**Hand-over note: sample rover for a university field team**

The team enters desert field contests and runs geology trials. They need a remote-controlled four-wheel rover with an arm that picks up rocks and brings them home. The driver sits out of sight and works over the cellular network. They want one rover a year.

**What they asked for**
- Goes into their van ready to drive, arm folded: at most 1.85 m long, 1.2 m wide and 1.8 m high. At most 65 kg without rocks, so that two people can lift it.
- Passes over stones 200 mm high between its wheels. With one wheel 200 mm up on a rock, the other three still carry.
- At least 1 m/s on level ground. Climbs a 15° slope with its rocks aboard, and stays there when the power is cut.
- Turns round in a lane 6 m wide.
- Picks up stones up to 100 mm across and 1.5 kg, at least 400 mm ahead of the front wheels, and puts them into a box on board that holds 5 litres and 5 kg.
- The driver's main view is from 1.4 m or higher, with a view of the hand as well. People will grab whatever carries the high camera: it must take 100 N fore and aft at its top.
- Six hours in the field, driving a third of the time. Their chargers are 24 V.
- A stop button on the rover. Releasing it must not start anything.
- Sand, blown dust and a light shower must not reach the electronics.

**Money and maker**
Material and bought parts should stay under 8,000 euros. A small prototype machine shop with a welding bench will build it. Moulds and dies are out of the question for one rover, and the shop does not lay up composites.

---

**What the field asks of the numbers**

The bodies add up to an estimated 55 kg. With 5 kg of rocks that is 60 kg, or 589 N: 147 N a wheel, taken threefold (441 N) for bumps. A 15° slope asks 589 × sin 15° = 152 N, which on a tyre of 203 mm radius is 7.7 N·m a wheel before rolling drag.

I estimate the upper arm at 1.6 kg, the forearm at 1.3 and the hand at 1.4. Held out level with 1.5 kg, they ask about 41 N·m at the shoulder and 26 N·m at the elbow.

**Decisions**

1. **Two frames on a spine that rolls freely.** On a rigid frame, one wheel 200 mm up lifts another off the ground. With a track of 860 mm that step is a roll of 13°, and two diagonal wheels up make 27°. The joint allows ±30°. It runs in two thin-section ball bearings 123 mm apart, seated in one turned housing so that they line up.

2. **Steering by bending the spine, with no steering motor.** Skid steering at a friction of 0.6 must drag four tyres sideways: 4 × 88 N × 0.63 m = 222 N·m, or 26 N·m a wheel, far above what a gearmotor of this size gives for long. Four steered wheels cost four more drives. So a yaw pin stands 360 mm behind the front axle, and the wheels' speeds bend the joint by up to 35°. The front axle then runs on a radius of 2.08 m. Polyurethane buffers end the travel. The front wheels at opposed peak torque give 145 N × 0.86 m = 125 N·m, or 1.9 kN on a buffer 65 mm from the pin.

3. **Motors above the axles, on bicycle chain.** A 60 mm motor in line with the axle hangs down to 173 mm and fails the 200 mm stone. A chain with equal sprockets lifts it by 76 mm. Chain is also cheap, which serves the cost aim, and it keeps the wheel's load off the gearbox shaft. Each motor runs at 53 rpm and gives 9.8 N·m rated, 29.4 peak. Its spring-applied brake holds 14 N·m at the wheel.

4. **A leg outside each wheel.** The axle is fixed in the leg and the hub turns on it. At the end of its keyway, just inside the leg, a bump gives 441 N × 69 mm = 30 N·m, or about 173 MPa in a 12.7 mm axle of 42CrMo4. Each pair of legs is one bent arch of 32 × 3 mm aluminium tube. At the rear plates it sees 441 N × 270 mm = 119 N·m, or 66 MPa of bending. It is bent soft, welded, then aged to T6.

5. **Welded frames of 50.8 × 25.4 × 1.6 mm tube.** The rear one lies lengthwise and carries the electronics; the front one lies across and carries the arm. Routed phenolic laminate makes decks and skid plates. Picked shims fill the gaps that welding leaves between frames and arches. The spine is a 63.5 × 1.6 mm aluminium tube with bonded ends, since the shop lays up no carbon.

6. **Elbow and wrist pulled by ropes from the front frame.** A 1.1 kg gearmotor at the wrist raises the elbow's need to 32 N·m, and the same 25 N·m motor placed directly on the elbow can't give that. On the frame it pulls through a 24 mm drum and a 36 mm pulley, both radii. Sheath friction leaves about 72 %: 25 × 1.5 × 0.72 = 27 N·m at the elbow. The 2.4 mm rope sees at most 25 × 1.4 / 0.024 = 1.46 kN at the current limit and breaks at 4.4 kN. The winches are worm gearmotors, so both joints hold without power.

7. **A worm at the shoulder.** The same winch and pulley give 37.5 N·m before losses, too little for 41. A 5 N·m gearmotor on a 38-tooth worm wheel gives 5 × 38 × 0.3 = 57 N·m. The lead angle of 4.8° holds the arm. Two stub pins instead of a through shaft leave the middle free for cables.

8. **A turntable that can slip.** Across a 15° slope the arm asks 41 × sin 15° = 11 N·m; a worm gearmotor and a 6:1 gear pair give 19. A knock at the hand would load the teeth, so the gear is gripped between phenolic linings that slip at about 30 N·m. The encoder sits on the arm's side of the clutch and keeps its position.

9. **A hand that springs close and a rope opens.** Two geared cranks and two rockers keep the scoops parallel. Springs follow a stone that shifts, and need one rope instead of two. With the scoops' front lips 105 mm apart, each spring gives 70° × 63 N·mm = 4.4 N·m, so each scoop presses with 4.4 / 0.17 = 26 N. At a friction of 0.4 that holds 2.1 kg.

10. **Box, mast and battery.** The sample box tops a sheet housing ahead of the front frame, within reach of the folded arm. The mast is 30 × 1.5 mm tube, 1 m free: 100 N gives 110 MPa and about 35 mm of sway, plus its bridge's twist. The 4.4 kg battery hangs at the rear to balance the arm.

11. **Supply, stop and leads.** A 24 V, 20 Ah battery holds 480 Wh, or 80 W for six hours. The stop button drops the motor relays and the brakes close; only the main switch's start position pulls the relays in again. Power and signal looms run through the spine and pass on both sides of the yaw pin, with a hump of slack. Sheaths and arm leads rise through the hollow turntable spindle and the arm's tubes.

**Making one, without tools that must pay back**
- Laser-cut plate: towers, side plates, motor plates, palm plates. Folded 5052 sheet: housing, lid, battery tray.
- Turned and milled 6061: hubs, spindle, yoke, fork, pulleys, drums. Turned stainless: joint pins.
- Spun 2 mm sheet: wheel pans. Each has a bolted ring, so that the bought 3.00-10 tyre goes on from the side.
- Powder-printed nylon: scoops, cranks, guards, trays and rear cover, whose shapes would otherwise need moulds.
- Laser-cut EPDM foam: gaskets.
- Bought: motors, winches, worm wheel, slew pinion, bearings, chain, cameras, computer, drivers.

**Assembly and service**
1. Weld frames and arches, age the arches, drill their fixing holes in line, and bolt on with shims.
2. Fit the roll housing, yaw plates, winches and turntable; join the halves with spine and yaw pin.
3. Fit the mast, the rear boards under their cover and lid, and the battery.
4. Build each wheel on the bench, tension its chain, and key it into its leg.
5. Fit the front housing with its boards and the sample box, plug in the wheels, and screw on the skid plates.
6. Fit the shoulder drive, then arm and hand. Thread the ropes down to the drums, clamp and tension them.

Chain tension is reached by drawing back a guard. The rear lid lifts off over fuses and plugs. The slew motor comes out with the spindle in place.

**Check against the brief**
- Size: met; 1.67 × 1.05 × 1.61 m of 1.85 × 1.2 × 1.8, the height with the camera tilted down.
- Mass: met on estimate; the program's spec estimates 48 kg, the bodies add up to 55, of 65 allowed. To be weighed.
- 200 mm stone underneath: met; 241 mm at the encoder leads under the wheel motors. Between the wheels, only their own guards hang lower, and they stand 7 mm inward of the tyres.
- One wheel up 200 mm: met; 13° of 30°.
- Speed: met; 1.13 m/s against 1.
- Slope: rated torque covers rolling drag up to 7 % of the weight, so met on firm ground. Loose sand at 20 % drag asks 13.7 N·m a wheel, above the rated 9.8: the motors' heating must be worked out, then tested. Brakes: met, 14 against 7.7 N·m.
- Turning: met; 5.2 of 6 m, over the outer leg.
- Picking: reach met; 517 mm ahead of the tyres, against 400, with the upper arm level. Stone size to be tested: the scoops open to about 260 mm, but the lower one is 89 mm wide inside, so a round 100 mm stone stays partly above its rim; if it rolls out, the scoops must be wider. The 1.5 kg lift is to be tested: on estimated masses the elbow needs 26 of its 27 N·m, before the friction of its pin. A larger elbow pulley must give it a margin.
- Box: met; about 6.3 litres against 5, and 5 kg gives about 1 MPa in its floor, where ABS yields near 40.
- View: met; 1.56 m against 1.4, with a second camera on the hand.
- Mast push: met; 110 MPa against 240 at yield, and 1.7 kN on each M5 screw of its bridge, which shears above 5.
- Six hours: not shown. Cameras, computer, modem and brakes take 216 Wh, which leaves 132 W for two hours' driving, arm and losses included. The draw on sand must be measured; more takes a larger battery.
- Chargers: 24 V fits, but the team must say whether theirs end at 29.2 V, as eight LiFePO4 cells need.
- Cellular link: met by the modem. Stop: not shown; the power board is drawn without its relays, whose circuit must be added and tried.
- Sand and shower: gaskets and membrane grommets close both bays; to be tested. The radio housing still needs a gasket, and the cameras must be sealed types. Most arm joints have no seals of their own.
- Cost: not costed against the 8,000 euros; prices must be gathered before release. Chain, brushed motors and passive spine joints serve it.

The opening winch gives 12 × 64 / 16 = 48 N·m before sheath friction; even 600° of bends leave about 21, against the springs' 12.4 plus pivot friction. Still open: only the controller keeps the folding hand off the housing and limits the turntable to ±180°; both need hard stops, which aren't in the model yet. One trade-off I accept: the arm works only while the rover stands.

design.py (build123d, millimetres) builds the pieces and their assembly, and ends with product, the parts list, where each made piece names the folder of its shop programs. Its other words: bodies: what moves as one, the first standing still; joins: how the copies of a body hold; joints: a tree, each at 0 in the pose drawn; stops: copies that meet at the end of a range; loops: pins that close a linkage; couples: gears, screws, belts and cables; followers: pushed along until they touch; rolls: how it runs on the floor; springs: their two ends; cables: drawn only; order: each copy with the way it comes from, and how far; show: about six seconds of the product at work; along: threaded on before the wire is fixed; yearly: how many are made in a year; spec: the ratings, loads, sizes and flows of such a product; drives: what moves each axis; tools: tool points with their payload. Part 1 of 6:

FILE: design.py
"""Four-wheel sample rover: two frames on a rolling and yawing spine, in-wheel chain drives, a cable-driven arm with two scoops."""

import math
from collections import defaultdict, namedtuple
from functools import cache

from build123d import *


# ---- Running gear. In a wheel, z points to the rover's middle and x up.
WHEEL_R, WHEELBASE, TRACK = 203, 1260, 860
TYRE_R = 41  # half the tyre's width
BEAD_R, BEAD_W, RIM_R, PAN_T = 127, 27, 139, 2  # 10 inch seat for a 3.00-10 tyre
HUB_OUT, HUB_IN = -50, -7.5
SEAT_GRIP = 0.02  # every bearing's seat is so much under its outer ring (N7)
DISC_BOLT_R, RING_BOLT_R, SPROCKET_BOLT_R, AXLE_BOLT_R, MOTOR_BOLT_R = 34.5, 117, 22.5, 14.5, 22.5
AXLE_D, AXLE_BEARING_D, AXLE_BEARING_W, KEY, KEY_L = 12.7, 28.575, 7.94, 3.18, 22  # R8 bearings, 1/8 inch key
CHAIN_PITCH, TEETH, ROLLER, CHAIN_Z, SPROCKET_T = 12.7, 16, 7.75, -16, 3  # bicycle chain
CHAIN_SPAN, CHAIN_PLATE = 6, 9.9  # pitches between the sprockets; depth of the plates, ISO 606 size 081
CHAIN_C = CHAIN_SPAN * CHAIN_PITCH
SPROCKET_R = CHAIN_PITCH / 2 / math.sin(math.pi / TEETH)
PLATE_T, THICK_T = 6.35, 10  # the two plate gauges
MOTOR_PLATE_Z = -6
PLATE_FACE_Z = MOTOR_PLATE_Z + PLATE_T
SLIDE_T, SLIDE_SCREW, SLIDE_IN, SLIDE_OUT = 4, 28, 1, 3  # the motor shifts so far either way; outward it takes up 1.7 % of wear in the chain
MOTOR_FACE_Z = PLATE_FACE_Z + SLIDE_T
DRIVE_D, DRIVE_L, BRAKE_L = 60, 175, 25
GUARD_POSTS = [(-25, 0), (26, -27), (26, 27)]
READER_LEAD, READER_X, READER_Y = 40, 25, 9
VALVE_Z, VALVE_FOOT, VALVE_R, VALVE_WAY = 15, 4, 117, 20  # an angled stem, and the hole for the pump's chuck
RAKE, ARCH_RISE, ARCH_D, ARCH_WALL, ARCH_BEND_R = 25, 18, 32, 3, 64
LEG_OFFSET, LEG_START, KNEE, DROPOUT_W = 80, 38, 235, 26
LEG_Y = TRACK / 2 + LEG_OFFSET
FRONT_TOP, REAR_TOP = 352, 288  # the arches' crowns, measured along the rake

# ---- Frames and spine
FRAME_L, FRAME_W, TUBE_H, TUBE_W, TUBE_WALL = 533, 305, 50.8, 25.4, 1.6
FRAME_Z, DECK_T = 260, 1.6
FRAME_MID_Z = FRAME_Z + TUBE_H / 2
DECK_Z = FRAME_Z + TUBE_H + DECK_T
REAR_X, FRONT_X = -208.5, 437.5  # the frames' centres
DECK_SCREWS = (-235, -45, 45, 235)
DECK_SCREW_Y = (FRAME_W - TUBE_W) / 2
RIVET_NUT_HOLE, RIVET_NUT_HEAD, CLINCH_HOLE = 6, 7.2, 5.4  # M4 nuts for thin walls
BEAM_L, BEAM_BOLT = FRAME_W - 2 * TUBE_W, 36
SIDE_BOLTS, UPRIGHT_BOLTS = (-436, -355), (483, 513)  # along x
SHIM_T = 1.5  # under every plate that is welded to an arch; each shim is picked, up to 3 thick, to fill the gap that welding leaves
SPINE_Z, LINK_D, LINK_WALL = 365, 63.5, 1.6  # spine and arm share one tube size
GLUE_GAP, HOLLOW_R, MILL_R = 0.2, 27, 6.5  # the last: inside corners, for a 12 mm cutter
SPIGOT_R = LINK_D / 2 - LINK_WALL - GLUE_GAP
ROLL_X, ROLL_SPAN, BLOCK_T, BLOCK_R = -205, 130, 20, 45
BEAM_XS = (ROLL_X - BLOCK_T / 2, ROLL_X - ROLL_SPAN + BLOCK_T / 2)
ROLL_HOUSING_D = 68  # one turned tube holds both roll bearings in line
ROLL, ROLL_STOP_R = 30, 38.5
YAW_X, YAW, TONGUE_W, TONGUE_H = 270, 35, 26, 50
ROLL_STOP, WHEEL_DOWEL, BASE_DOWEL, DOWEL_GRIP = (6, 30), (6, 50), (4, 12), 0.03  # dowels, and how much smaller their holes are reamed
SPINE_FROM, SPINE_TO = ROLL_X + 10, YAW_X - 45
LOOM_Y, LOOM_D, BOOT_HOLE, BOOT_L = 20, 9, 12, 30  # each loom leaves the spine through a rubber boot
CLIP_R, CLIP_REACH, CLIP_T, WASHER_T = 6.8, 13, 1.8, 1  # P-clip for 9 mm, under an ISO 7089 M5 washer
PIN_D, PIN_PLAY, BUSH_D, BUSH_FLANGE = 12, 0.03, 18, 3  # ISO 2795 flanged bushes 12 x 18 x 8
END_PLAY = 0.1
YAW_GAP = TONGUE_H / 2 + BUSH_FLANGE + END_PLAY
YAW_SCREWS = (45, 80)
YAW_POST_D, YAW_POST_TIP, BUFFER_D, BUFFER_L, BUFFER_LEVER = 16, 10, 36, 40, 65  # the spine's tube meets a buffer so far from the pin: 1.9 kN at the wheels' peak torque
YAW_POSTS = [tuple(Vector(-BUFFER_LEVER, side * (LINK_D + BUFFER_D) / 2).rotate(Axis.Z, -side * YAW))[:2] for side in (-1, 1)]  # they carry the buffers, and line up the two plates' bushes
POT_D, POT_H, POT_FLANGE_T, POT_SCREW = 22, 11, 2, 17  # sealed flange potentiometer
POT_LEAD, POT_LEAD_Z, POT_WALL, POT_EAR_Z = 17.5, 6, 2.5, 7  # where its lead leaves the moulded sleeve; its cover's wall, and the top of its ears

# ---- Tower, winches and turntable
TOWER_Y, TOWER_FRONT, FOOT, FOOT_SCREW = 70, 530, 20, 18
TOWER_Z, CROSS_Y = DECK_Z + 2, TOWER_Y - SHIM_T  # the towers stand clear of the deck; half the width of what is screwed between them
TURN_X, TURN_Z = 465, 618  # the turntable's axis, and the top of its deck
TURN_SCREWS, PRONG_Y = (462, 505), 63  # along x, through the towers; the deck's two prongs carry the slew motor's plate and the housing's back
WINCH_X, GRIP_WINCH_X, WINCH_Z = 497, 422, 362
Pull = namedtuple("Pull", "rope sheath ferrule thread drum flange")  # a 7 x 19 wire rope, its lined sheath and ferrule, its adjuster's thread, its drum's pitch and flange radii
JOINT_PULL, GRIPPER_PULL = Pull(2.4, 6, 7, 8, 24, 27.5), Pull(1.6, 5, 6, 6, 16, 17.2)  # the ropes break at 4.4 and 2.1 kN; the drums are 20 ropes across
ROPE_PLAY, DRUM_L, DRUM_GAP, DRUM_MIDDLE, DRUM_WIDE, DRUM_SET = 0.6, 29, 3.5, 16, 17, 4  # along a drum, from the tower's side
KEEPER_GAP, KEEPER_FOOT_T, KEEPER_FEET = 0.5, 4, [(25, 0), (0, -25)]  # keepers stand so far off the gripper's drum and quadrant
ANCHOR_W, ANCHOR_T = 30, 15  # the sheaths start from blocks above the drums
Anchor = namedtuple("Anchor", "reach lean adjusters screws")  # from the drum; degrees toward the rear; places along the block
JOINT_ANCHOR, GRIPPER_ANCHOR = Anchor(76, 24, (-JOINT_PULL.drum, JOINT_PULL.drum), (-35, 35)), Anchor(54, 0, (-GRIPPER_PULL.drum,), (-27, -5))
Winch = namedtuple("Winch", "long wide high end can can_l shaft holes_x holes_y screw")  # worm gear motors
BIG_WINCH = Winch(90, 62, 50, 30, 44, 76, 14, 70, 46, 5)
SMALL_WINCH = Winch(70, 48, 38, 22, 36, 57, 10, 56, 36, 4)
SLEW_MOTOR = Winch(58, 40, 33, 18, 31.5, 52, 8, 48, 30, 4)
WINCH_SHAFT_L, KEYWAY_PLAY = 36, 0.06
TURN_M, TURN_TEETH, PINION_TEETH, PINION_ANGLE, TURN_BACKLASH = 1.25, 108, 18, -29, 0.08  # steel on steel, with a dry film of MoS2
GEAR_FROM, GEAR_TO, GEAR_WEB, GEAR_RIM_R = 6, 18, 2.4, 62.3  # above the deck
PINION_AT = polar(TURN_M * (TURN_TEETH + PINION_TEETH) / 2, PINION_ANGLE)
SLEW_PLATE_T, SLEW_TRAVEL = 4, 1.4  # the motor's plate slides so far, to set the mesh
CLUTCH_HUB_R, CLUTCH_R, CLUTCH_BOLT_R, CLUTCH_Z = 32, 47, 27, 15  # the gear is gripped between two linings, under the spindle's flange at that height
CLUTCH_LINING_T, CLUTCH_RING_T = 1.6, 4
DISC_SPRINGS, DISC_SPRING_H = 3, 0.45  # to a screw, each pressed from 0.6 to this height, 210 N: six stacks let the gear slip at 30 N m, just over the motor's peak
TURN_SPAN, TURN_BOLT_R, SPINDLE_BORE = 44, 36.5, 30
PLATFORM_Z = TURN_Z + 23
PLATFORM_TOP = PLATFORM_Z + THICK_T
PLATFORM_SCREWS = [(x, y) for x in (-38, 38) for y in (-14, 14)]

# ---- Arm. In a link, x runs along it and y is the joints' axis.
SHOULDER_Z, UPPER_ARM, FOREARM = 727, 305, 525
SHOULDER_ANGLE, FOREARM_ANGLE, PALM_ANGLE = 52, -8, -29  # above level
WORM_M, WORM_D, WORM_TEETH, WORM_L, WORM_Y, WORM_FACE = 2, 24, 38, 36, -57, 16  # 50 between centres
WORM_LEAD = math.pi * WORM_M
WORM_Z = SHOULDER_Z - (WORM_D + WORM_M * WORM_TEETH) / 2
WORM_SHOULDER, WORM_BLOCK_T, WORM_TAIL = 40, 20, -93
SHOULDER_MOTOR_X, SHOULDER_SHAFT, BRACKET_T, SHOULDER_BOLT_R = -127, 8, 8, 16
FORK_Y = 22  # half the gap of the forks, and half the width of the yoke
LUG_Y = FORK_Y - BUSH_FLANGE - END_PLAY
NEAR_CHEEK_Y, FAR_CHEEK_Y = -73, FORK_Y + BUSH_FLANGE + END_PLAY
YOKE_END, YOKE_SLOT, YOKE_R, WHEEL_BOLT_R, BLOCK_SCREW, CHEEK_SCREW = 40, 12, 22.5, 16.5, 12, 24
CHEEK_FOOT_W, CHEEK_FOOT_H = 24, 10  # it points outward, where the worm's thrust tips a cheek: it gaps at 110 N m, and a stall gives 44
HUB_D, HUB_L, JAW_GAP, WORM_KEY_L = 25, 11, 12, 12  # jaw coupling, size 12; DIN 6885 key 4 x 4
FORK_END, FORK_SLOT, FORK_R, FORK_FLAT = -135, -82, 33, 29
KNUCKLE_END, PLUG_END, PLUG_FACE, SPIGOT_L, ARM_HOLLOW_R = 62, -62, -42, 25, 25.5
PULLEY_R, PULLEY_T, PULLEY_BOLT_R = 36, 9.9, 20
ELBOW_WAY, KNUCKLE_WAY, WRIST_WAY = (10, 6), (11.5, 8), (5, -2)  # cable ways, as (y, z)
SHEATH_BEND, SADDLE_AT = 40, (19, -11.5)  # no sheath is bent tighter at the elbow than over its saddle, whose centre is given as (x, z)
ELBOW_STOP, WRIST_STOP = (-14, 8.5, 18), (-11, 15, 20)  # the sheaths' seats, as (y, z, slant); they aim at the pulley's rim, the elbow's past the folded knuckle
ELBOW_RUN_IN, WRIST_RUN_IN = 17, 38  # how far before its seat a sheath leaves its lane
BALL_D, ROPE_STOP_D, ROPE_STOP_L = 7, 5, 5  # swaged on the bench: a ball in the middle of a joint's rope, a stop on one end of the gripper's
ELBOW_LEAD, WRIST_LEAD = (-32, 9), (-33, 6)  # where the potentiometers' leads leave, as (x, z)
CHEEK_T, CHEEK_SCREWS = 6, [(-52, -14), (-52, 14)]

# ---- Gripper, seen from the right: x along it, y up, z toward the right side
PALM_T = 3
PALM_Z = LUG_Y - PALM_T
PIVOT_X, CRANK_Y, ROCKER_Y, FINGER_L = 125, 78, 108, 170
FINGER_M, FINGER_FACE, EYE_R, SLEEVE_D = 2, 8.5, 8, 8
FINGER_Z = PALM_Z - 0.25
GRIP_SHUT, GRIP_OPEN = 18, 28
LIP_Y = FINGER_L * math.sin(math.radians(GRIP_SHUT))
QUADRANT_R, QUADRANT_RIM, QUADRANT_Z, QUADRANT_ENDS = 64, 2, -3, (166, 234)
POST_AT, KEEPER_ANGLE = (85, 14), 207
COIL_R, WIRE_D, COIL_TURNS, COIL_PITCH, COIL_Z, FIXED_LEG, MOVING_LEG = 19.5, 3.8, 4.75, 3.9, -13.6, 35, 35  # a spring on each crank, 63 N mm a degree
SPRING_PRELOAD = 70  # degrees, as drawn: together 6.5 N m shut and 12.4 open; on a stone of 100 mm each scoop presses with 26 N, and friction of 0.4 holds 2.1 kg
SPRING_SCREWS = [(PIVOT_X - FIXED_LEG + 5, side * (CRANK_Y - COIL_R - WIRE_D / 2 - 3.5)) for side in (-1, 1)]
SCOOP_L, SCOOP_HALF, SCOOP_GAP, SCOOP_LAP, SCOOP_SPLAY = 118, 47, 0.5, 6, 4  # the upper scoop's walls lap the lower's with this gap, so far past the middle, and then flare by so many degrees
SCOOP_LUG_T, SCOOP_PLAY = 4, 0.5  # on each side of each lug
TRUNNION_D, GRIP_LEAD_ANGLE, GRIP_LEAD_REACH = 10, 130, 40  # the lower rocker turns the gripper's potentiometer
WEBCAM_AT, WEBCAM_LEAD = (185, 10), (190, 10)

# ---- Mast, battery and housings
MAST_X, MAST_D, MAST_WALL, MAST_L, SOCKET_TOP, SOCKET_DEEP = -550, 30, 1.5, 1000, 485, 55
BRIDGE_Z, BRIDGE_SCREWS, MAST_BOLT_R = 412, (-516, -485), 26
CAMERA_Z, TILT_Z, CAMERA_TILT, CAMERA_BOLT_R = SOCKET_TOP + MAST_L + 4, 70, 15, 19
BATTERY_X, BATTERY = -562, (155, 240, 100)
TRAY_T, TRAY_LIP, STRAP_T, STRAP_Y, STRAP_SCREW_X, PAD_T, PAD_SQUEEZED = 2, 14, 1.5, 138, 12, 3, 2
TRAY_SCREWS = [(-494, 285), (-494, 345), (-560, 352)]  # x, z
SEAL_T, SEAL_GAP, FLOOR_SEAL_W, FLOOR_SEAL_H, DRIP_EDGE = 3, 2, 4.2, 8, 2  # gaskets of closed-cell EPDM foam, free and as pressed; the section of the two strips beside the front floor; the shell ends so far below it
COVER_FROM, COVER_TO, COVER_Y, COVER_H, COVER_T, COVER_LUG_T = -474, ROLL_X - BLOCK_T - SEAL_GAP, 128, 102, 2, 6
LID_T, LID_Y, HATCH_IN, HATCH_Y, HATCH_SEAL = 1.5, 123, 16, 102, 8  # the lid carries the radio, and lifts off over the fuses and plugs
LID_SCREWS = [(x, y) for x in (-455, -350, -246) for y in (-116, 116)]
RADIO_FROM, RADIO_TO, RADIO_Y, RADIO_H, RADIO_POST, RADIO_BASE_T = -470, -208, 95, 50, 25, 1.5
RADIO_Z = DECK_Z + COVER_H + LID_T + RADIO_POST
RADIO_POSTS = [(x, y) for x in (-410, -290) for y in (-70, 70)]
RADIO_SCREWS = [(x, y) for x in (-462, -280) for y in (-87, 87)]
STOP_AT, MODEM_AT, GPS_AT, RADIO_CABLE = (-445, -50), (-345, 0), (-440, 45), (-420, 0)
HOUSING_BACK, HOUSING_FRONT, HOUSING_Y, HOUSING_Z, HOUSING_TOP, SHELL_T, TUB_T = FRONT_X + FRAME_W / 2, 767, 305, 348, 635, 1, 1
HOUSING_SCREW_Z, LIP_SCREW_Y, FLOOR_CABLE, LOOM_Z = (385, 530), 170, (630, 122), 402
RAIL_T, RAIL_TOP, RAIL_SCREWS = 2, 384, [(y, 372) for y in (-235, -130, 130, 235)]  # y, z
NOSE_AT, NOSE_BOLT_R = (200, 415), 19  # y, z
BOX_L, BOX_W, BOX_H, BOX_T, BOX_SCREW_Y, BOX_SCREW_Z = 166, 594, 77, 3, 35, 600  # 6.3 litres inside
BOX_BACK_SCREWS, RIM_OVER = [(y, BOX_SCREW_Z) for y in (-150, 150)], 3  # they hold the rim down on its gasket; it overhangs the walls so far
TRAY_BASE, BOSS_H = 2.5, 6
# Boards, as (x, y, length, width, screws), on their trays
Board = namedtuple("Board", "x y long wide screws")
POWER_BOARD = Board(-424, -62, 84, 120, 4)
POWER_PLUGS = {"battery": (-8, 51), "right": (4, -51), "left": (20, -51), "front": (-18, -51), "logic": (35, 16), "switch": (35, 4), "stop": (35, -10), "running": (35, -45)}
POWER_FUSES = [(x, 34) for x in (-25, 9, 33)]  # each holder has a peg in its middle
MAIN_BOARD = Board(-428, 66, 72, 100, 4)
DRIVE_BOARD = Board(-282, 90, 70, 55, 4)
REAR_DRIVERS = [Board(-282, y, 53, 28, 2) for y in (-104, -68)]
REGULATORS = [Board(-355, y, 30, 45, 2) for y in (-90, 90)]
ARM_BOARD = Board(718, 0, 70, 55, 4)
FRONT_DRIVERS = [Board(718, y, 53, 28, 2) for y in (-90, 90)]
ARM_DRIVERS = [*[Board(650, y, 40, 28, 2) for y in (-88, -56, 56, 88)], Board(718, 52, 40, 28, 2)]  # shoulder, elbow, wrist, gripper, turntable
FUSE_BLOCK, USB_HUB = Board(650, 0, 50, 76, 2), Board(725, 126, 50, 30, 2)
REAR_JUNCTION, FRONT_JUNCTION = Board(-359, 27, 34, 34, 2), Board(718, -52, 34, 34, 2)  # the signal loom runs from one to the other
REAR_TRAY_SCREWS = [(x, y) for x in (-372, -268) for y in (-54, 54)]
FRONT_TRAY_SCREWS = [(x, y) for x in (683, 753) for y in (-52, 52)]

X, Y, Z = Vector(1, 0, 0), Vector(0, 1, 0), Vector(0, 0, 1)
Key = namedtuple("Key", "wide top keyway")  # the last two: from the axis
SHAFT_KEYS = {8: Key(3, 5.2, 5.4), 10: Key(3, 6.2, 6.4), 12: Key(4, 7.5, 7.8), 14: Key(5, 9, 9.3)}  # DIN 6885, by the shaft's size
CLEAR = {2: 2.4, 3: 3.4, 4: 4.5, 5: 5.5, 6: 6.6}
PITCH = {2: 0.4, 3: 0.5, 4: 0.7, 5: 0.8, 6: 1, 8: 1.25}
LOW = (Align.CENTER, Align.CENTER, Align.MIN)
SIDE = Plane.XZ  # the side view: its heights run toward -y
ALONG_X = Plane((0, 0, 0), x_dir=Z, z_dir=Y)  # sections (radius, x) of pieces that are turned about X
Drill = namedtuple("Drill", "at along d depth kind through sink", defaults=("", True, 0))  # kind: "", "tap" or "ream"


# ---- Drawing aids
def at(point, z=Z, x=None):
    return Plane(point, x_dir=x, z_dir=z).location


def polar(radius, angle):
    return radius * math.cos(math.radians(angle)), radius * math.sin(math.radians(angle))


def circle_of(radius, count, start=0):
    return [polar(radius, start + k * 360 / count) for k in range(count)]


def moved(points, x, y):
    return [(p[0] + x, p[1] + y, *p[2:]) for p in points]


def both_sides(half):
    """Corners, and their mirror images across the X axis."""
    return [*half, *[(p[0], -p[1], *p[2:]) for p in half[::-1]]]


def rounded(points, closed):
    """The edges through corners (x, y) or (x, y, radius)."""
    corners, stops = [Vector(p[0], p[1]) for p in points], []
    for k, (point, corner) in enumerate(zip(points, corners)):
        if len(point) < 3 or not point[2]:
            stops.append((corner, None, corner))
            continue
        back, on = (corners[k - 1] - corner).normalized(), (corners[(k + 1) % len(corners)] - corner).normalized()
        half = math.radians(back.get_angle(on)) / 2
        reach = point[2] / math.tan(half)
        stops.append((corner + back * reach, corner + (back + on).normalized() * point[2] * (1 / math.sin(half) - 1), corner + on * reach))
    edges = []
    for k, (start, middle, end) in enumerate(stops):
        if middle is not None:
            edges.append(Edge.make_three_point_arc(start, middle, end))
        following = stops[(k + 1) % len(stops)][0]
        if (closed or k < len(stops) - 1) and (following - end).length > 1e-6:
            edges.append(Edge.make_line(end, following))
    return edges


def upward(face):
    return face if face.normal_at().Z > 0 else -face


def outline(points):
    return upward(Face(Wire(rounded(points, True))))


def band(points, thickness):
    """The section of a sheet that lies to the right of an open line."""
    corners, other = [Vector(p[0], p[1]) for p in points], []
    ways = [(b - a).normalized() for a, b in zip(corners, corners[1:])]
    for k, (point, corner) in enumerate(zip(points, corners)):
        before, after = ways[max(k - 1, 0)], ways[min(k, len(ways) - 1)]
        shifted = corner + (before + after).cross(Z) * thickness / (1 + before.dot(after))
        other.append((shifted.X, shifted.Y, point[2] + math.copysign(thickness, before.cross(after).Z) if len(point) > 2 else 0))
    return outline([*points, *other[::-1]])


def tooth_edges(module, teeth, angles, backlash):
    """Involute teeth at those angles, counter-clockwise, each as flank, tip and flank."""
    pitch = module * teeth / 2
    base, root, tip = pitch * math.cos(math.radians(20)), pitch - 1.25 * module, pitch + module
    involute = lambda r: math.tan(a := math.acos(min(base / r, 1))) - a
    half = lambda r: math.degrees((math.pi * module / 2 - backlash) / (2 * pitch) + involute(pitch) - involute(r))
    foot, edges = max(base, root), []
    for angle in angles:
        point = lambda r, side: Vector(polar(r, angle + side * half(r)))
        flank = lambda side: [point(r, side) for r in (foot, (foot + tip) / 2, tip)]
        if edges:
            edges.append(Edge.make_line(edges[-1] @ 1, point(root, -1)))
        if foot > root:
            edges.append(Edge.make_line(point(root, -1), point(foot, -1)))
        edges += [Edge.make_three_point_arc(*flank(-1)), Edge.make_line(point(tip, -1), point(tip, 1)), Edge.make_three_point_arc(*flank(1)[::-1])]
        if foot > root:
            edges.append(Edge.make_line(point(foot, 1), point(root, 1)))
    return edges


def gear(module, teeth, backlash):
    edges = tooth_edges(module, teeth, [k * 360 / teeth for k in range(teeth)], backlash)
    return upward(Face(Wire([*edges, Edge.make_line(edges[-1] @ 1, edges[0] @ 0)])))


def through(points, thickness, d, kind="", sink=0):
    """Holes down through a plate that lies on z = 0."""
    return [Drill((x, y, thickness), -Z, d, thickness, kind, True, sink) for x, y in points]


def tapped(point, along, d, depth):
    return Drill(point, along, d, depth, "tap", False)


def radial(x, radius, d, depth, kind=""):
    """Four holes round the X axis."""
    return [Drill((x, y * radius, z * radius), Vector(0, -y, -z), d, depth, kind) for y, z in ((1, 0), (0, 1), (-1, 0), (0, -1))]


def drill(holes):
    """Cuts the holes from the piece being built; a blind one ends in the drill's point, under a thread in its core hole."""
    tools = []
    for hole in holes:
        plane = Plane(hole.at, z_dir=hole.along)
        tools.append(Solid.make_cylinder(hole.d / 2, hole.depth, plane))
        if not hole.through:
            pitch = PITCH[hole.d] if hole.kind == "tap" else 0
            core, floor = (hole.d - pitch) / 2, hole.depth + 2 * pitch
            tools.append(plane * Solid.revolve(Plane.XZ * outline([(0, hole.depth), (core, hole.depth), *[(core, floor)] * bool(pitch), (0, floor + 0.6 * core)]), 360, Axis.Z))
        if hole.sink:
            tools.append(Solid.make_cone(hole.sink / 2, 1, hole.sink / 2 - 1, plane))
    add(tools, mode=Mode.SUBTRACT)


def turn(section, axis=Axis.Z, mode=Mode.ADD):
    """Revolves a section of corners (radius, height) into the piece being built."""
    revolve((Plane.XZ if axis == Axis.Z else ALONG_X) * outline(section), axis, mode=mode)


def raise_up(face, plane, start, end, mode=Mode.ADD):
    """Extrudes a face on that plane between two heights."""
    extrude(plane.offset(start) * face, end - start, dir=plane.z_dir, mode=mode)


def sleeve(bore, outside, length, edge=0.3):
    return [(bore / 2, 0), (outside / 2 - edge, 0), (outside / 2, edge), (outside / 2, length - edge), (outside / 2 - edge, length), (bore / 2, length)]


def rectangle(x0, y0, x1, y1, radius=0):
    return outline([(x0, y0, radius), (x1, y0, radius), (x1, y1, radius), (x0, y1, radius)])


def disc(x, y, d):
    return Face(Wire.make_circle(d / 2, Plane((x, y, 0))))


def hole_in(plane, points, d, start, end):
    for a, b in points:
        raise_up(disc(a, b, d), plane, start, end, Mode.SUBTRACT)


def keyway(shaft, start, end):
    """Along z, toward +x, to the width D10."""
    half = SHAFT_KEYS[shaft].wide / 2 + KEYWAY_PLAY / 2
    raise_up(rectangle(0, -half, SHAFT_KEYS[shaft].keyway, half), Plane.XY, start, end, Mode.SUBTRACT)


def arch_point(reach, end):
    """x and z of a point so far up the rake of the front (1) or rear (-1) arch."""
    return end * (WHEELBASE / 2 - reach * math.sin(math.radians(RAKE))), WHEEL_R + reach * math.cos(math.radians(RAKE))


def board_screws(board):
    x, y = board.long / 2 - 4, board.wide / 2 - 4
    return [(-x, -y), (x, y), (-x, y), (x, -y)][: board.screws]


# ---- Wheels
PAN_MANDREL = [(17.1, HUB_OUT + PAN_T), (58, HUB_OUT + PAN_T, 80), (108, PAN_T - BEAD_W, 6), (BEAD_R - PAN_T, PAN_T - BEAD_W, 3), (BEAD_R - PAN_T, BEAD_W + PAN_T, 5), (RIM_R, BEAD_W + PAN_T)]
DISC_BOLTS, RING_BOLTS, SPROCKET_BOLTS = circle_of(DISC_BOLT_R, 5), circle_of(RING_BOLT_R, 15), circle_of(SPROCKET_BOLT_R, 4, 45)
AXLE_BOLTS, MOTOR_BOLTS = circle_of(AXLE_BOLT_R, 4, 45), circle_of(MOTOR_BOLT_R, 4, 45)
WHEEL_PAN_HOLES = [
    *[Drill((x, y, HUB_OUT), Z, CLEAR[5], PAN_T) for x, y in DISC_BOLTS],
    *[Drill((x, y, -BEAD_W), Z, CLEAR[5], PAN_T) for x, y in RING_BOLTS],
    Drill((-BEAD_R, 0, VALVE_Z), X, 8.5, PAN_T + 0.5),
]


def make_wheel_pan():
    with BuildPart() as pan:
        revolve(Plane.XZ * band(PAN_MANDREL, PAN_T), Axis.Z)
        drill(WHEEL_PAN_HOLES)
    return pan.part


RING_HEEL, RING_T = 111, 7  # ring and screws bear 3.5 bar in the tyre
RIM_RING = [(RING_HEEL, 0), (RIM_R - 1, 0), (RIM_R, 1), (RIM_R, 3), (RIM_R - 2, 4.5), (123, RING_T), (RING_HEEL + 1, RING_T), (RING_HEEL, RING_T - 1)]
RIM_RING_HOLES = [Drill((x, y, 0), Z, 5, RING_T, "tap") for x, y in RING_BOLTS]


def make_rim_ring():
    with BuildPart() as ring:
        turn(RIM_RING)
        drill(RIM_RING_HOLES)
    return ring.part


SPROCKET_Z = CHAIN_Z - SPROCKET_T / 2
SEAT_R = (AXLE_BEARING_D - SEAT_GRIP) / 2
WHEEL_HUB = [
    (SEAT_R + 0.4, HUB_OUT), (16.6, HUB_OUT), (17, HUB_OUT + 0.4), (17, HUB_OUT + PAN_T), (40, HUB_OUT + PAN_T), (40, -42), (26.5, -42), (26.5, SPROCKET_Z),
    (17, SPROCKET_Z), (17, HUB_IN - 0.4), (16.6, HUB_IN), (SEAT_R + 0.4, HUB_IN), (SEAT_R, HUB_IN - 0.4), (SEAT_R, HUB_IN - AXLE_BEARING_W),
    (12.5, HUB_IN - AXLE_BEARING_W), (12.5, HUB_OUT + AXLE_BEARING_W), (SEAT_R, HUB_OUT + AXLE_BEARING_W), (SEAT_R, HUB_OUT + 0.4),
]
HUB_WAIST = (17, -41.5, -28)
WHEEL_HUB_HOLES = [*[Drill((x, y, HUB_OUT + PAN_T), Z, 5, 6, "tap") for x, y in DISC_BOLTS], *[Drill((x, y, SPROCKET_Z), -Z, 4, SPROCKET_Z - HUB_WAIST[2], "tap") for x, y in SPROCKET_BOLTS]]


def make_wheel_hub():
    with BuildPart() as hub:
        turn(WHEEL_HUB)
        turn(groove(*HUB_WAIST, 10), mode=Mode.SUBTRACT)
        drill(WHEEL_HUB_HOLES)
    return hub.part


def sprocket_outline():
    seat, tip = ROLLER / 2 + 0.1, SPROCKET_R + 3.2
    gap = lambda a: [polar(tip, a - 10), (*polar(SPROCKET_R - 2 * seat, a), seat), polar(tip, a + 10)]
    return outline([p for k in range(TEETH) for p in gap(k * 360 / TEETH)])


def make_wheel_sprocket():
    with BuildPart() as sprocket:
        with BuildSketch():
            add(sprocket_outline())
            Circle(17.1, mode=Mode.SUBTRACT)
            with Locations(*SPROCKET_BOLTS):
                Circle(CLEAR[4] / 2, mode=Mode.SUBTRACT)
        extrude(amount=SPROCKET_T)
    return sprocket.part


AXLE_END, AXLE_R = -LEG_OFFSET - DROPOUT_W / 2 + 0.5, AXLE_D / 2 - 0.01
AXLE = [(0, AXLE_END), (AXLE_R - 0.5, AXLE_END), (AXLE_R, AXLE_END + 0.5), (AXLE_R, HUB_IN), (8.5, HUB_IN), (8.5, PLATE_FACE_Z), (20, PLATE_FACE_Z), (20, PLATE_FACE_Z + 3.5), (19.5, PLATE_FACE_Z + 4), (0, PLATE_FACE_Z + 4)]
AXLE_HOLES = [*[Drill((x, y, PLATE_FACE_Z + 4), -Z, CLEAR[5], 4) for x, y in AXLE_BOLTS], tapped((0, 0, AXLE_END), Z, 5, 12)]
KEY_FLOOR = AXLE_D / 2 - KEY / 2


def key_outline():
    return rectangle(-KEY / 2, -LEG_OFFSET - KEY_L / 2, KEY / 2, -LEG_OFFSET + KEY_L / 2, KEY / 2)


def make_axle():
    with BuildPart() as axle:
        turn(AXLE)
        raise_up(key_outline(), Plane.YZ, KEY_FLOOR, AXLE_D, Mode.SUBTRACT)
        drill(AXLE_HOLES)
    return axle.part


BEARING_SPACER = sleeve(12.8, 17, HUB_IN - HUB_OUT - 2 * AXLE_BEARING_W)
AXLE_COLLAR = sleeve(12.8, 17, LEG_OFFSET - DROPOUT_W / 2 + HUB_OUT)


def make_bearing_spacer():
    with BuildPart() as spacer:
        turn(BEARING_SPACER)
    return spacer.part


def make_axle_collar():
    with BuildPart() as collar:
        turn(AXLE_COLLAR)
    return collar.part


SLIDE_SCREWS = [(CHAIN_C + x, y) for x in (-SLIDE_SCREW, SLIDE_SCREW) for y in (-SLIDE_SCREW, SLIDE_SCREW)]
SLIDE_TRAVEL, SLIDE_SHIFT, SLIDE_HALF = SLIDE_IN + SLIDE_OUT, (SLIDE_OUT - SLIDE_IN) / 2, SLIDE_SCREW + 7
MOTOR_PLATE_HOLES = [*through([*AXLE_BOLTS, *SLIDE_SCREWS], PLATE_T, 5, "tap"), *through(GUARD_POSTS, PLATE_T, 4, "tap"), *through([(READER_X, -READER_Y), (READER_X, READER_Y)], PLATE_T, CLEAR[3])]


def make_motor_plate():
    half = [(-32, 12, 12), (20, SLIDE_HALF, 20), (CHAIN_C + SLIDE_HALF, SLIDE_HALF, 7)]
    with BuildPart() as plate:
        with BuildSketch():
            add(outline([*half, *[(x, -y, r) for x, y, r in half[::-1]]]))
            Circle(8.6, mode=Mode.SUBTRACT)
            with Locations((CHAIN_C + SLIDE_SHIFT, 0)):  # room for the motor's shaft and for its screws' heads
                SlotCenterToCenter(SLIDE_TRAVEL, 16, mode=Mode.SUBTRACT)
                with Locations(*MOTOR_BOLTS):
                    SlotCenterToCenter(SLIDE_TRAVEL, 11, mode=Mode.SUBTRACT)
            add(outline([(32, -18, 3), (59, 0, 3), (32, 18, 3)]), mode=Mode.SUBTRACT)  # window for the encoder's lead
        extrude(amount=PLATE_T)
        drill(MOTOR_PLATE_HOLES)
    return plate.part


def make_motor_slide():  # it carries the motor; its four screws stand beside the motor, and are reached with the chain on
    with BuildPart() as slide:
        with BuildSketch():
            add(rectangle(CHAIN_C - SLIDE_HALF - SLIDE_OUT, -SLIDE_HALF, CHAIN_C + SLIDE_HALF + SLIDE_IN, SLIDE_HALF, 7))
            add(rectangle(0, -15, READER_LEAD + 4, 15, 4), mode=Mode.SUBTRACT)
            with Locations((CHAIN_C, 0)):
                Circle(13.1, mode=Mode.SUBTRACT)
                with Locations(*MOTOR_BOLTS):
                    Circle(CLEAR[5] / 2, mode=Mode.SUBTRACT)
            with Locations(*moved(SLIDE_SCREWS, -SLIDE_SHIFT, 0)):
                SlotCenterToCenter(SLIDE_TRAVEL, CLEAR[5], mode=Mode.SUBTRACT)
        extrude(amount=SLIDE_T)
    return slide.part


GUARD_TOP, GUARD_LEDGE, GUARD_RIM, GUARD_WALL = 48, 44, 132, 1.5


def make_chain_guard():  # its skirt stands over the rim's flange, so that the gap faces outward and sheds sand
    with BuildPart() as guard:
        revolve(Plane.XZ * band([(0, GUARD_TOP), (58, GUARD_TOP, 60), (98, GUARD_LEDGE, 60), (GUARD_RIM, GUARD_LEDGE, 2.5), (GUARD_RIM, BEAD_W + PAN_T + 1.5)], GUARD_WALL), Axis.Z)
        for x, y in GUARD_POSTS:
            raise_up(disc(x, y, 12), Plane.XY, PLATE_FACE_Z + 4.5, GUARD_TOP - 1)
            raise_up(disc(x, y, 9), Plane.XY, PLATE_FACE_Z, PLATE_FACE_Z + 5)
        hole_in(Plane.XY, GUARD_POSTS, 8.6, PLATE_FACE_Z + 7, GUARD_TOP + 1)
        hole_in(Plane.XY, GUARD_POSTS, CLEAR[4], 0, GUARD_TOP)
        with BuildSketch():
            with Locations((CHAIN_C + SLIDE_SHIFT, 0)):
                SlotCenterToCenter(SLIDE_TRAVEL, DRIVE_D + 1.5)
            add(rectangle(READER_LEAD - 2.5, -2.5, CHAIN_C, 2.5, 2))  # the encoder's lead slips in from the motor's hole
            with Locations((-VALVE_R, 0)):
                Circle(VALVE_WAY / 2)
        extrude(amount=GUARD_TOP + 1, mode=Mode.SUBTRACT)
    return guard.part


# ---- Arches: x across the rover, y up the rake
def arch_corners(top):
    crown = LEG_Y - (top - KNEE) / math.tan(math.radians(ARCH_RISE))
    half = [(LEG_Y, LEG_START), (LEG_Y, KNEE, ARCH_BEND_R), (crown, top, ARCH_BEND_R)]
    return [*half, *[(-p[0], *p[1:]) for p in half[::-1]]]


def arch(top):  # bent soft, in T4, and aged to T6 after its plates and dropouts are welded on in a jig
    with BuildPart() as tube:
        with BuildSketch(Plane((LEG_Y, LEG_START, 0), z_dir=Y)):
            Circle(ARCH_D / 2)
            Circle(ARCH_D / 2 - ARCH_WALL, mode=Mode.SUBTRACT)
        sweep(path=Wire(rounded(arch_corners(top), False)))
    return tube.part


def make_front_arch():
    return arch(FRONT_TOP)


def make_rear_arch():
    return arch(REAR_TOP)


DROPOUT_SPIGOT = ARCH_D / 2 - ARCH_WALL - 0.1
DROPOUT = [(0, -18), (ARCH_D / 2, -18, 8), (ARCH_D / 2, LEG_START), (DROPOUT_SPIGOT, LEG_START), (DROPOUT_SPIGOT, LEG_START + 19), (DROPOUT_SPIGOT - 1, LEG_START + 20), (0, LEG_START + 20)]
KEYWAY_TO, DROPOUT_STEP = AXLE_D / 2 + KEY / 2 + 0.15, 14
DROPOUT_HOLES = [Drill((0, 0, DROPOUT_W / 2), -Z, AXLE_D, DROPOUT_W, "ream")]


def make_dropout():
    with BuildPart() as dropout:
        turn(DROPOUT, Axis.X)
        for side in (-1, 1):
            raise_up(rectangle(-20, -20, DROPOUT_STEP, 20), Plane.XY, side * DROPOUT_W / 2, side * 20, Mode.SUBTRACT)
        drill(DROPOUT_HOLES)
        raise_up(rectangle(0, -KEY / 2, KEYWAY_TO, KEY / 2), Plane.XY.rotated((0, 0, RAKE)), -20, 20, Mode.SUBTRACT)  # the key stands upright
    return dropout.part


# ---- Frames: a tube's outer side is its -y
def wall_holes(xs, side, d, sink=0):
    return [Drill((x, 0, side * TUBE_H / 2), Z * -side, d, TUBE_WALL, "", True, sink) for x in xs]


def bolt_holes(xs):
    """A bolt's hole in the outer wall, and the way in for its crush sleeve in the inner one."""
    return [hole for x in xs for hole in (Drill((x, -TUBE_W / 2, 0), Y, CLEAR[6], TUBE_WALL), Drill((x, TUBE_W / 2, 0), -Y, 11, TUBE_WALL))]


FRONT_LONG_TUBE_HOLES = [hole for side in (1, -1) for hole in wall_holes(DECK_SCREWS, side, RIVET_NUT_HOLE, RIVET_NUT_HEAD)]
REAR_LONG_TUBE_HOLES = [*FRONT_LONG_TUBE_HOLES, *bolt_holes([x - REAR_X for x in SIDE_BOLTS])]  # the left one lies upside down
FRONT_SHORT_TUBE_HOLES = bolt_holes([FRONT_X - x for x in UPRIGHT_BOLTS])
CROSS_BEAM_HOLES = [*wall_holes((-BEAM_BOLT, BEAM_BOLT), 1, CLEAR[6]), *wall_holes((-BEAM_BOLT, BEAM_BOLT), -1, 12)]


def frame_tube(length, mitre, holes):
    with BuildPart() as tube:
        with BuildSketch(Plane.YZ):
            Rectangle(TUBE_W, TUBE_H)
            Rectangle(TUBE_W - 2 * TUBE_WALL, TUBE_H - 2 * TUBE_WALL, mode=Mode.SUBTRACT)
        extrude(amount=length / 2, both=True)
        if mitre:
            for end in (-1, 1):
                raise_up(outline([(end * (length / 2 + 1), -TUBE_W / 2 - 1), (end * (length / 2 + 1), TUBE_W / 2 + 1), (end * (length / 2 - TUBE_W - 1), TUBE_W / 2 + 1)]), Plane.XY, -TUBE_H, TUBE_H, Mode.SUBTRACT)
        if holes:
            drill(holes)
    return tube.part


def make_front_long_tube():
    return frame_tube(FRAME_L, True, FRONT_LONG_TUBE_HOLES)


def make_front_short_tube():
    return frame_tube(FRAME_W, True, FRONT_SHORT_TUBE_HOLES)


def make_rear_long_tube():
    return frame_tube(FRAME_L, True, REAR_LONG_TUBE_HOLES)


def make_rear_short_tube():
    return frame_tube(FRAME_W, True, [])


def make_cross_beam():
    return frame_tube(BEAM_L, False, CROSS_BEAM_HOLES)


CRUSH_SLEEVE = sleeve(CLEAR[6], 10.8, TUBE_W - TUBE_WALL)


def make_crush_sleeve():
    with BuildPart() as crush:
        turn(CRUSH_SLEEVE)
    return crush.part


def make_frame_shim():  # slips over a loose bolt
    with BuildPart() as shim:
        with BuildSketch():
            RectangleRounded(24, 32, 2)
            add(rectangle(-CLEAR[6] / 2, -24, CLEAR[6] / 2, CLEAR[6] / 2, CLEAR[6] / 2), mode=Mode.SUBTRACT)
        extrude(amount=SHIM_T)
    return shim.part


def make_edge_shim():  # lies between two screws
    with BuildPart() as shim:
        with BuildSketch():
            Rectangle(50, THICK_T)
            with Locations((-25, 0), (25, 0)):
                SlotOverall(25, CLEAR[5], mode=Mode.SUBTRACT)
        extrude(amount=SHIM_T)
    return shim.part


FOOT_Y = CROSS_Y - FOOT / 2
PANEL_SCREWS = [(x, y) for x in DECK_SCREWS for y in (-DECK_SCREW_Y, DECK_SCREW_Y)]
SKID_PLATE_HOLES = through(PANEL_SCREWS, DECK_T, CLEAR[4])
REAR_DECK_HOLES = [*SKID_PLATE_HOLES, *through([(x - REAR_X, y) for x in BEAM_XS for y in (-BEAM_BOLT, BEAM_BOLT)], DECK_T, CLEAR[6]), *through(moved(REAR_TRAY_SCREWS, -REAR_X, 0), DECK_T, CLEAR[3])]
FRONT_DECK_HOLES = [*SKID_PLATE_HOLES, *through([(x, y) for x in (-FOOT_Y, FOOT_Y) for y in (-BEAM_BOLT, BEAM_BOLT)], DECK_T, CLEAR[6])]


def panel(holes):
    with BuildPart() as sheet:
        with BuildSketch():
            RectangleRounded(FRAME_L, FRAME_W, 2)
        extrude(amount=DECK_T)
        drill(holes)
    return sheet.part


def make_skid_plate():
    return panel(SKID_PLATE_HOLES)


def make_rear_deck():
    return panel(REAR_DECK_HOLES)


def make_front_deck():
    return panel(FRONT_DECK_HOLES)


# ---- Upright plates: drawn in the rover's x and z, with their origin on the arch
REAR_CROWN, FRONT_CROWN = arch_point(REAR_TOP, -1), arch_point(FRONT_TOP, 1)
SIDE_PLATE_Y, UPRIGHT_Y = FRAME_W / 2 + SHIM_T, (FRAME_L + PLATE_T) / 2 + SHIM_T  # to the inner face; to the middle
UPRIGHT_EYE = arch_point(KNEE + (LEG_Y - UPRIGHT_Y) * math.tan(math.radians(ARCH_RISE)), 1)
ARCH_EYE, ARCH_SLANT, SADDLE_CAP_L = ARCH_D + 0.4, 3.7, 27  # the arch passes an upright aslant, and needs so much more room there


def about(origin, points):
    return moved(points, -origin[0], -origin[1])


def open_saddle(angle, slant=0):
    """A plate's seat on its arch. It is open toward that angle, so that the plate goes on from the side and passes no bend."""
    return Rot(0, 0, angle) * rectangle(-ARCH_EYE / 2, -(ARCH_EYE + slant) / 2, 2 * ARCH_EYE, (ARCH_EYE + slant) / 2, ARCH_EYE / 2)


def make_saddle_cap():  # welded into a saddle's mouth
    with BuildPart() as cap:
        with BuildSketch():
            add(rectangle(9, -ARCH_EYE / 2 + 0.1, SADDLE_CAP_L, ARCH_EYE / 2 - 0.1))
            Circle(ARCH_EYE / 2, mode=Mode.SUBTRACT)
        extrude(amount=PLATE_T)
    return cap.part


BRIDGE_PAIR = [(x, BRIDGE_Z - THICK_T / 2) for x in BRIDGE_SCREWS]
SIDE_PLATE_HOLES = [
    *through(about(REAR_CROWN, [(x, FRAME_MID_Z) for x in SIDE_BOLTS]), PLATE_T, CLEAR[6]),
    *through(about(REAR_CROWN, BRIDGE_PAIR), PLATE_T, CLEAR[5]),
    *through(about(REAR_CROWN, TRAY_SCREWS), PLATE_T, 5, "tap"),
]


def make_side_plate():
    with BuildPart() as plate:
        with BuildSketch():
            add(outline(about(REAR_CROWN, [(-338, 263, 8), (-338, 312, 8), (-472, 340, 25), (-478, 492, 28), (-528, 492, 24), (-545, 467, 20), (-622, 467, 60), (-622, 341, 60), (-520, 341, 20), (-506, 263, 8)])))
            add(open_saddle(0), mode=Mode.SUBTRACT)
            add(disc(*about(REAR_CROWN, [(-562, 404)])[0], 76), mode=Mode.SUBTRACT)
            add(outline(about(REAR_CROWN, [(-423, 276, 6), (-368, 276, 6), (-368, 304, 6), (-423, 315, 6)])), mode=Mode.SUBTRACT)
        extrude(amount=PLATE_T)
        drill(SIDE_PLATE_HOLES)
    return plate.part


UPRIGHT_HOLES = through(about(UPRIGHT_EYE, [(x, FRAME_MID_Z) for x in UPRIGHT_BOLTS]), PLATE_T, CLEAR[6])


def make_upright():
    half, bottom, middle = 29, FRAME_Z - UPRIGHT_EYE[1], -100
    with BuildPart() as plate:
        with BuildSketch():
            add(outline([(-half, bottom, 20), (half, bottom, 20), (half, half, half), (-half, half, half)]))
            add(open_saddle(180 + RAKE, ARCH_SLANT), mode=Mode.SUBTRACT)  # it hooks over the arch
            for side in (-1, 1):  # four windows leave a cross
                add(outline([(0, middle + side * 12, 3), (-19, middle + side * 62, 3), (19, middle + side * 62, 3)]), mode=Mode.SUBTRACT)
                add(outline([(side * 5, middle, 3), (side * 21, middle - 42, 2), (side * 21, middle + 42, 2)]), mode=Mode.SUBTRACT)
        extrude(amount=PLATE_T)
        drill(UPRIGHT_HOLES)
    return plate.part


def winch_holes(size):
    """The fixing holes of a winch motor: x toward the gearbox's free end, y across."""
    return [(size.end - size.long / 2 + x * size.holes_x / 2, y * size.holes_y / 2) for x in (-1, 1) for y in (-1, 1)]


def on_anchor(anchor, x, along, up):
    """x and z of a point of the anchor block over the drum at x."""
    point = Vector(along, anchor.reach + up).rotate(Axis.Z, anchor.lean)
    return x + point.X, WINCH_Z + point.Y


def winch_seat(size, anchor, x):
    motor = through(about(FRONT_CROWN, [(x + across, WINCH_Z - along) for along, across in winch_holes(size)]), PLATE_T, CLEAR[size.screw])
    return [*motor, *through(about(FRONT_CROWN, [on_anchor(anchor, x, along, 0) for along in anchor.screws]), PLATE_T, 5, "tap")]


YAW_PAIRS = [[(YAW_X + x, SPINE_Z + side * (YAW_GAP + THICK_T / 2)) for x in YAW_SCREWS] for side in (-1, 1)]
DECK_PAIR, FOOT_PAIR = [(x, TURN_Z - THICK_T / 2) for x in TURN_SCREWS], [(FRONT_X + x, DECK_Z + FOOT / 2) for x in (-FOOT_SCREW, FOOT_SCREW)]
TOWER_SCREWS = [point for pair in (*YAW_PAIRS, DECK_PAIR, FOOT_PAIR) for point in pair]
TOWER_FIXINGS = through(about(FRONT_CROWN, TOWER_SCREWS), PLATE_T, CLEAR[5])  # like the side plates' and the uprights' holes, drilled in line after welding
RIGHT_TOWER_HOLES = winch_seat(BIG_WINCH, JOINT_ANCHOR, WINCH_X)
LEFT_TOWER_HOLES = [*RIGHT_TOWER_HOLES, *winch_seat(SMALL_WINCH, GRIPPER_ANCHOR, GRIP_WINCH_X), *through(about(FRONT_CROWN, [(GRIP_WINCH_X - y, WINCH_Z + x) for x, y in KEEPER_FEET]), PLATE_T, 3, "tap")]


def tower(winches, holes):
    with BuildPart() as plate:
        with BuildSketch():
            add(outline(about(FRONT_CROWN, [(292, TOWER_Z, 3), (TOWER_FRONT, TOWER_Z), (TOWER_FRONT, TURN_Z), (453, TURN_Z, 3), (453, 500, 12), (385, 418, 30), (305, 406, 6)])))
            add(open_saddle(180), mode=Mode.SUBTRACT)
            for window in ([(318, 346), (394, 330), (394, 400), (320, 384)], [(468, 556), (516, 556), (516, 597), (468, 597)], [(438, 456), (516, 456), (516, 490), (466, 490)]):
                add(outline(about(FRONT_CROWN, [(x, z, 8) for x, z in window])), mode=Mode.SUBTRACT)
            with Locations(*about(FRONT_CROWN, [(x, WINCH_Z) for x in winches])):
                Circle(11, mode=Mode.SUBTRACT)
        extrude(amount=PLATE_T)
        drill([*holes, *TOWER_FIXINGS])
    return plate.part


def make_right_tower():
    return tower([WINCH_X], RIGHT_TOWER_HOLES)


def make_left_tower():
    return tower([WINCH_X, GRIP_WINCH_X], LEFT_TOWER_HOLES)

TOWER_FOOT_HOLES = [*[Drill((x, 0, -FOOT / 2), Z, 6, FOOT, "tap") for x in (-BEAM_BOLT, BEAM_BOLT)], *[Drill((x, -FOOT / 2, 0), Y, 5, FOOT, "tap") for x in (-FOOT_SCREW, FOOT_SCREW)]]
FOOT_L = 2 * BEAM_BOLT + FOOT


def make_tower_foot():
    with BuildPart() as foot:
        Box(FOOT_L, FOOT, FOOT)
        drill(TOWER_FOOT_HOLES)
    return foot.part


# ---- Spine
ROLL_H = SPINE_Z - DECK_Z
ROLL_BLOCK_HOLES = [*[tapped((x, -ROLL_H, BLOCK_T / 2), Y, 6, 15) for x in (-BEAM_BOLT, BEAM_BOLT)], *through([(0, ROLL_STOP_R)], BLOCK_T, ROLL_STOP[0] - DOWEL_GRIP, "ream")]


ROLL_BORE = ROLL_HOUSING_D + 0.1


def make_roll_block():
    with BuildPart() as block:
        raise_up(outline([(-BLOCK_R, -ROLL_H), (BLOCK_R, -ROLL_H), (BLOCK_R, BLOCK_R, BLOCK_R), (-BLOCK_R, BLOCK_R, BLOCK_R)]), Plane.XY, 0, BLOCK_T)
        turn([(0, 0), (ROLL_BORE / 2, 0), (ROLL_BORE / 2, BLOCK_T - 0.4), (ROLL_BORE / 2 + 0.4, BLOCK_T), (0, BLOCK_T)], mode=Mode.SUBTRACT)
        drill(ROLL_BLOCK_HOLES)
    return block.part


ROLL_SEAT_R = (65 - SEAT_GRIP) / 2  # 6810 bearing
ROLL_END = [(31.5, 7), (ROLL_SEAT_R, 7), (ROLL_SEAT_R, 0.3), (ROLL_SEAT_R + 0.3, 0), (ROLL_HOUSING_D / 2 - 0.3, 0), (ROLL_HOUSING_D / 2, 0.3)]
ROLL_HOUSING = [*ROLL_END, *[(r, ROLL_SPAN - x) for r, x in ROLL_END[::-1]]]


def make_roll_housing():
    with BuildPart() as housing:
        turn(ROLL_HOUSING, Axis.X)
    return housing.part


JOURNAL_R, JOURNAL_END = 24.99, -ROLL_SPAN - 7
SPINE_JOURNAL = [
    (21, JOURNAL_END), (JOURNAL_R - 0.6, JOURNAL_END), (JOURNAL_R, JOURNAL_END + 0.6), (JOURNAL_R, 0), (27, 0), (27, 2), (42, 2), (42, 10),
    (SPIGOT_R, 10), (SPIGOT_R, 49), (SPIGOT_R - 1, 50), (HOLLOW_R, 50), (HOLLOW_R, 14), (21, 8),
]
NOTCH_Y, NOTCH_FLOOR = ROLL_STOP_R * math.sin(math.radians(ROLL)) + ROLL_STOP[0] / 2, SPIGOT_R + 0.1
JOURNAL_GROOVE = (23.5, -ROLL_SPAN - 2.15, -ROLL_SPAN)  # DIN 471, 50 x 2


def groove(radius, start, end, deep=6):
    return [(radius, start), (radius + deep, start), (radius + deep, end), (radius, end)]


def make_spine_journal():
    with BuildPart() as journal:
        turn(SPINE_JOURNAL, Axis.X)
        turn(groove(*JOURNAL_GROOVE), Axis.X, Mode.SUBTRACT)
        raise_up(rectangle(-NOTCH_Y, NOTCH_FLOOR, NOTCH_Y, 50), Plane.YZ, 1, 11, Mode.SUBTRACT)  # its ends are the roll stops
    return journal.part


def make_spine_tube():
    with BuildPart() as tube:
        with BuildSketch(Plane.YZ):
            Circle(LINK_D / 2)
            Circle(LINK_D / 2 - LINK_WALL, mode=Mode.SUBTRACT)
        extrude(amount=SPINE_TO - SPINE_FROM)
    return tube.part


INSERT_END = SPINE_TO - YAW_X
SPINE_INSERT = [(0, INSERT_END - 2), (HOLLOW_R, INSERT_END - 2), (HOLLOW_R, INSERT_END - 40), (SPIGOT_R - 1, INSERT_END - 40), (SPIGOT_R, INSERT_END - 39), (SPIGOT_R, INSERT_END), (LINK_D / 2, INSERT_END), (LINK_D / 2, TONGUE_W / 2), (0, TONGUE_W / 2)]
SPINE_INSERT_HOLES = [Drill((0, 0, TONGUE_H / 2), -Z, PIN_D, TONGUE_H, "ream"), Drill((TONGUE_W / 2, 0, 0), -X, 5, 9, "tap"), *[Drill((INSERT_END - 2, y, 0), X, BOOT_HOLE, 16) for y in (-LOOM_Y, LOOM_Y)]]


TONGUE_ROOT, TONGUE_R = INSERT_END + 6, TONGUE_W / 2
TONGUE = [(TONGUE_ROOT, 40), (TONGUE_ROOT, TONGUE_R, MILL_R), (TONGUE_R, TONGUE_R, TONGUE_R), (TONGUE_R, -TONGUE_R, TONGUE_R), (TONGUE_ROOT, -TONGUE_R, MILL_R), (TONGUE_ROOT, -40)]


def make_spine_insert():
    with BuildPart() as insert:
        turn(SPINE_INSERT, Axis.X)
        raise_up(outline([*TONGUE, (30, -40), (30, 40)]), Plane.XY, -40, 40, Mode.SUBTRACT)
        for side in (-1, 1):
            raise_up(rectangle(TONGUE_ROOT, -40, 30, 40), Plane.XY, side * TONGUE_H / 2, side * 40, Mode.SUBTRACT)
        drill(SPINE_INSERT_HOLES)
    return insert.part


def edge_screws(xs, half_width=CROSS_Y):
    return [tapped((x, side * half_width, THICK_T / 2), Y * -side, 5, 14) for x in xs for side in (-1, 1)]


YAW_PLATE_HOLES = [
    *through([(0, 0)], THICK_T, BUSH_D, "ream"), *through(YAW_POSTS, THICK_T, YAW_POST_TIP - DOWEL_GRIP, "ream"),
    *through([(0, -POT_SCREW), (0, POT_SCREW)], THICK_T, 3, "tap"), *edge_screws(YAW_SCREWS),
]


def make_yaw_plate():
    half = [(88, CROSS_Y), (8, CROSS_Y, 10), (-17, 90, 12), (-37, 90, 12), (-37, 72, 12), (-12, 38, 10), (-22, 20, 10)]
    with BuildPart() as plate:
        with BuildSketch():
            add(outline(both_sides(half)))
            add(rectangle(20, -50, 78, 50, 10), mode=Mode.SUBTRACT)
        extrude(amount=THICK_T)
        drill(YAW_PLATE_HOLES)
    return plate.part


YAW_POST_END = [(0, YAW_GAP + 9), (YAW_POST_TIP / 2 - 0.5, YAW_GAP + 9), (YAW_POST_TIP / 2, YAW_GAP + 8.5), (YAW_POST_TIP / 2, YAW_GAP), (YAW_POST_D / 2 - 0.5, YAW_GAP), (YAW_POST_D / 2, YAW_GAP - 0.5)]
YAW_POST = [*YAW_POST_END, *[(r, -z) for r, z in YAW_POST_END[::-1]]]


def make_yaw_post():
    with BuildPart() as post:
        turn(YAW_POST)
    return post.part


def pin_section(length):
    radius = (PIN_D - PIN_PLAY) / 2
    return [(0, 0), (radius - 0.6, 0), (radius, 0.6), (radius, length - 0.6), (radius - 0.6, length), (0, length)]


YAW_PIN_L, ELBOW_PIN_L, WRIST_PIN_L = 2 * (YAW_GAP + THICK_T), 2 * FORK_FLAT, 2 * (FORK_Y + CHEEK_T)
SENSOR_STUB_L, DRIVE_STUB_L = FAR_CHEEK_Y + THICK_T - YOKE_SLOT, THICK_T - NEAR_CHEEK_Y - YOKE_SLOT
PIN_HOLES = [Drill((0, 0, 0), Z, 6, 9, "ream", False)]  # grips the potentiometer's splined shaft


def sensor_pin(length):
    with BuildPart() as pin:
        turn(pin_section(length))
        drill(PIN_HOLES)
    return pin.part


def make_yaw_pin():
    return sensor_pin(YAW_PIN_L)


def make_elbow_pin():
    return sensor_pin(ELBOW_PIN_L)


def make_wrist_pin():
    return sensor_pin(WRIST_PIN_L)


def make_sensor_stub():
    return sensor_pin(SENSOR_STUB_L)


def make_drive_stub():
    with BuildPart() as pin:
        turn(pin_section(DRIVE_STUB_L))
    return pin.part


def pot_flange(start, end):
    raise_up(disc(0, 0, POT_D + 2 * POT_WALL + 0.6), Plane.XY, start, end)
    raise_up(rectangle(-POT_SCREW - 5, -5, POT_SCREW + 5, 5, 5), Plane.XY, start, end)


def make_sensor_cover():  # takes the knocks for a potentiometer
    room, top = POT_D / 2 + 0.3, POT_H + 0.3
    with BuildPart() as cover:
        pot_flange(POT_FLANGE_T, POT_EAR_Z)
        turn([(0, POT_EAR_Z), (room + POT_WALL, POT_EAR_Z), (room + POT_WALL, top + POT_WALL, 3), (0, top + POT_WALL)])
        hole_in(Plane.XY, [(0, 0)], 2 * room, 0, top)
        raise_up(round_top(2.8, POT_LEAD_Z).moved(Pos(0, POT_LEAD_Z)), SIDE, -POT_LEAD, 0, Mode.SUBTRACT)
        hole_in(Plane.XY, circle_of(POT_SCREW, 2), CLEAR[3], 0, POT_EAR_Z)
    return cover.part


# ---- Winches and turntable: the plates' origin lies on the turntable's axis
ADJUSTER_Y = DRUM_GAP + DRUM_MIDDLE
DRUM_Y = TOWER_Y - ADJUSTER_Y


def anchor_holes(anchor, pull):
    """The block lies against the tower at y = 0."""
    return [*[Drill((x, -ADJUSTER_Y, ANCHOR_T / 2), -Z, pull.thread, ANCHOR_T, "tap") for x in anchor.adjusters], *[Drill((x, 0, 0), -Y, CLEAR[5], ANCHOR_W) for x in anchor.screws]]


def anchor_block(anchor, pull):
    with BuildPart() as block:
        raise_up(rectangle(anchor.screws[0] - 6, -ANCHOR_W, anchor.screws[1] + 6, 0), Plane.XY, -ANCHOR_T / 2, ANCHOR_T / 2)
        drill(anchor_holes(anchor, pull))
    return block.part


def make_joint_anchor():
    return anchor_block(JOINT_ANCHOR, JOINT_PULL)


def make_gripper_anchor():
    return anchor_block(GRIPPER_ANCHOR, GRIPPER_PULL)


CLAMP_SUNK = 12


def drum_section(size, pull):
    return sleeve(size.shaft, 2 * pull.flange, DRUM_L, 0.5)
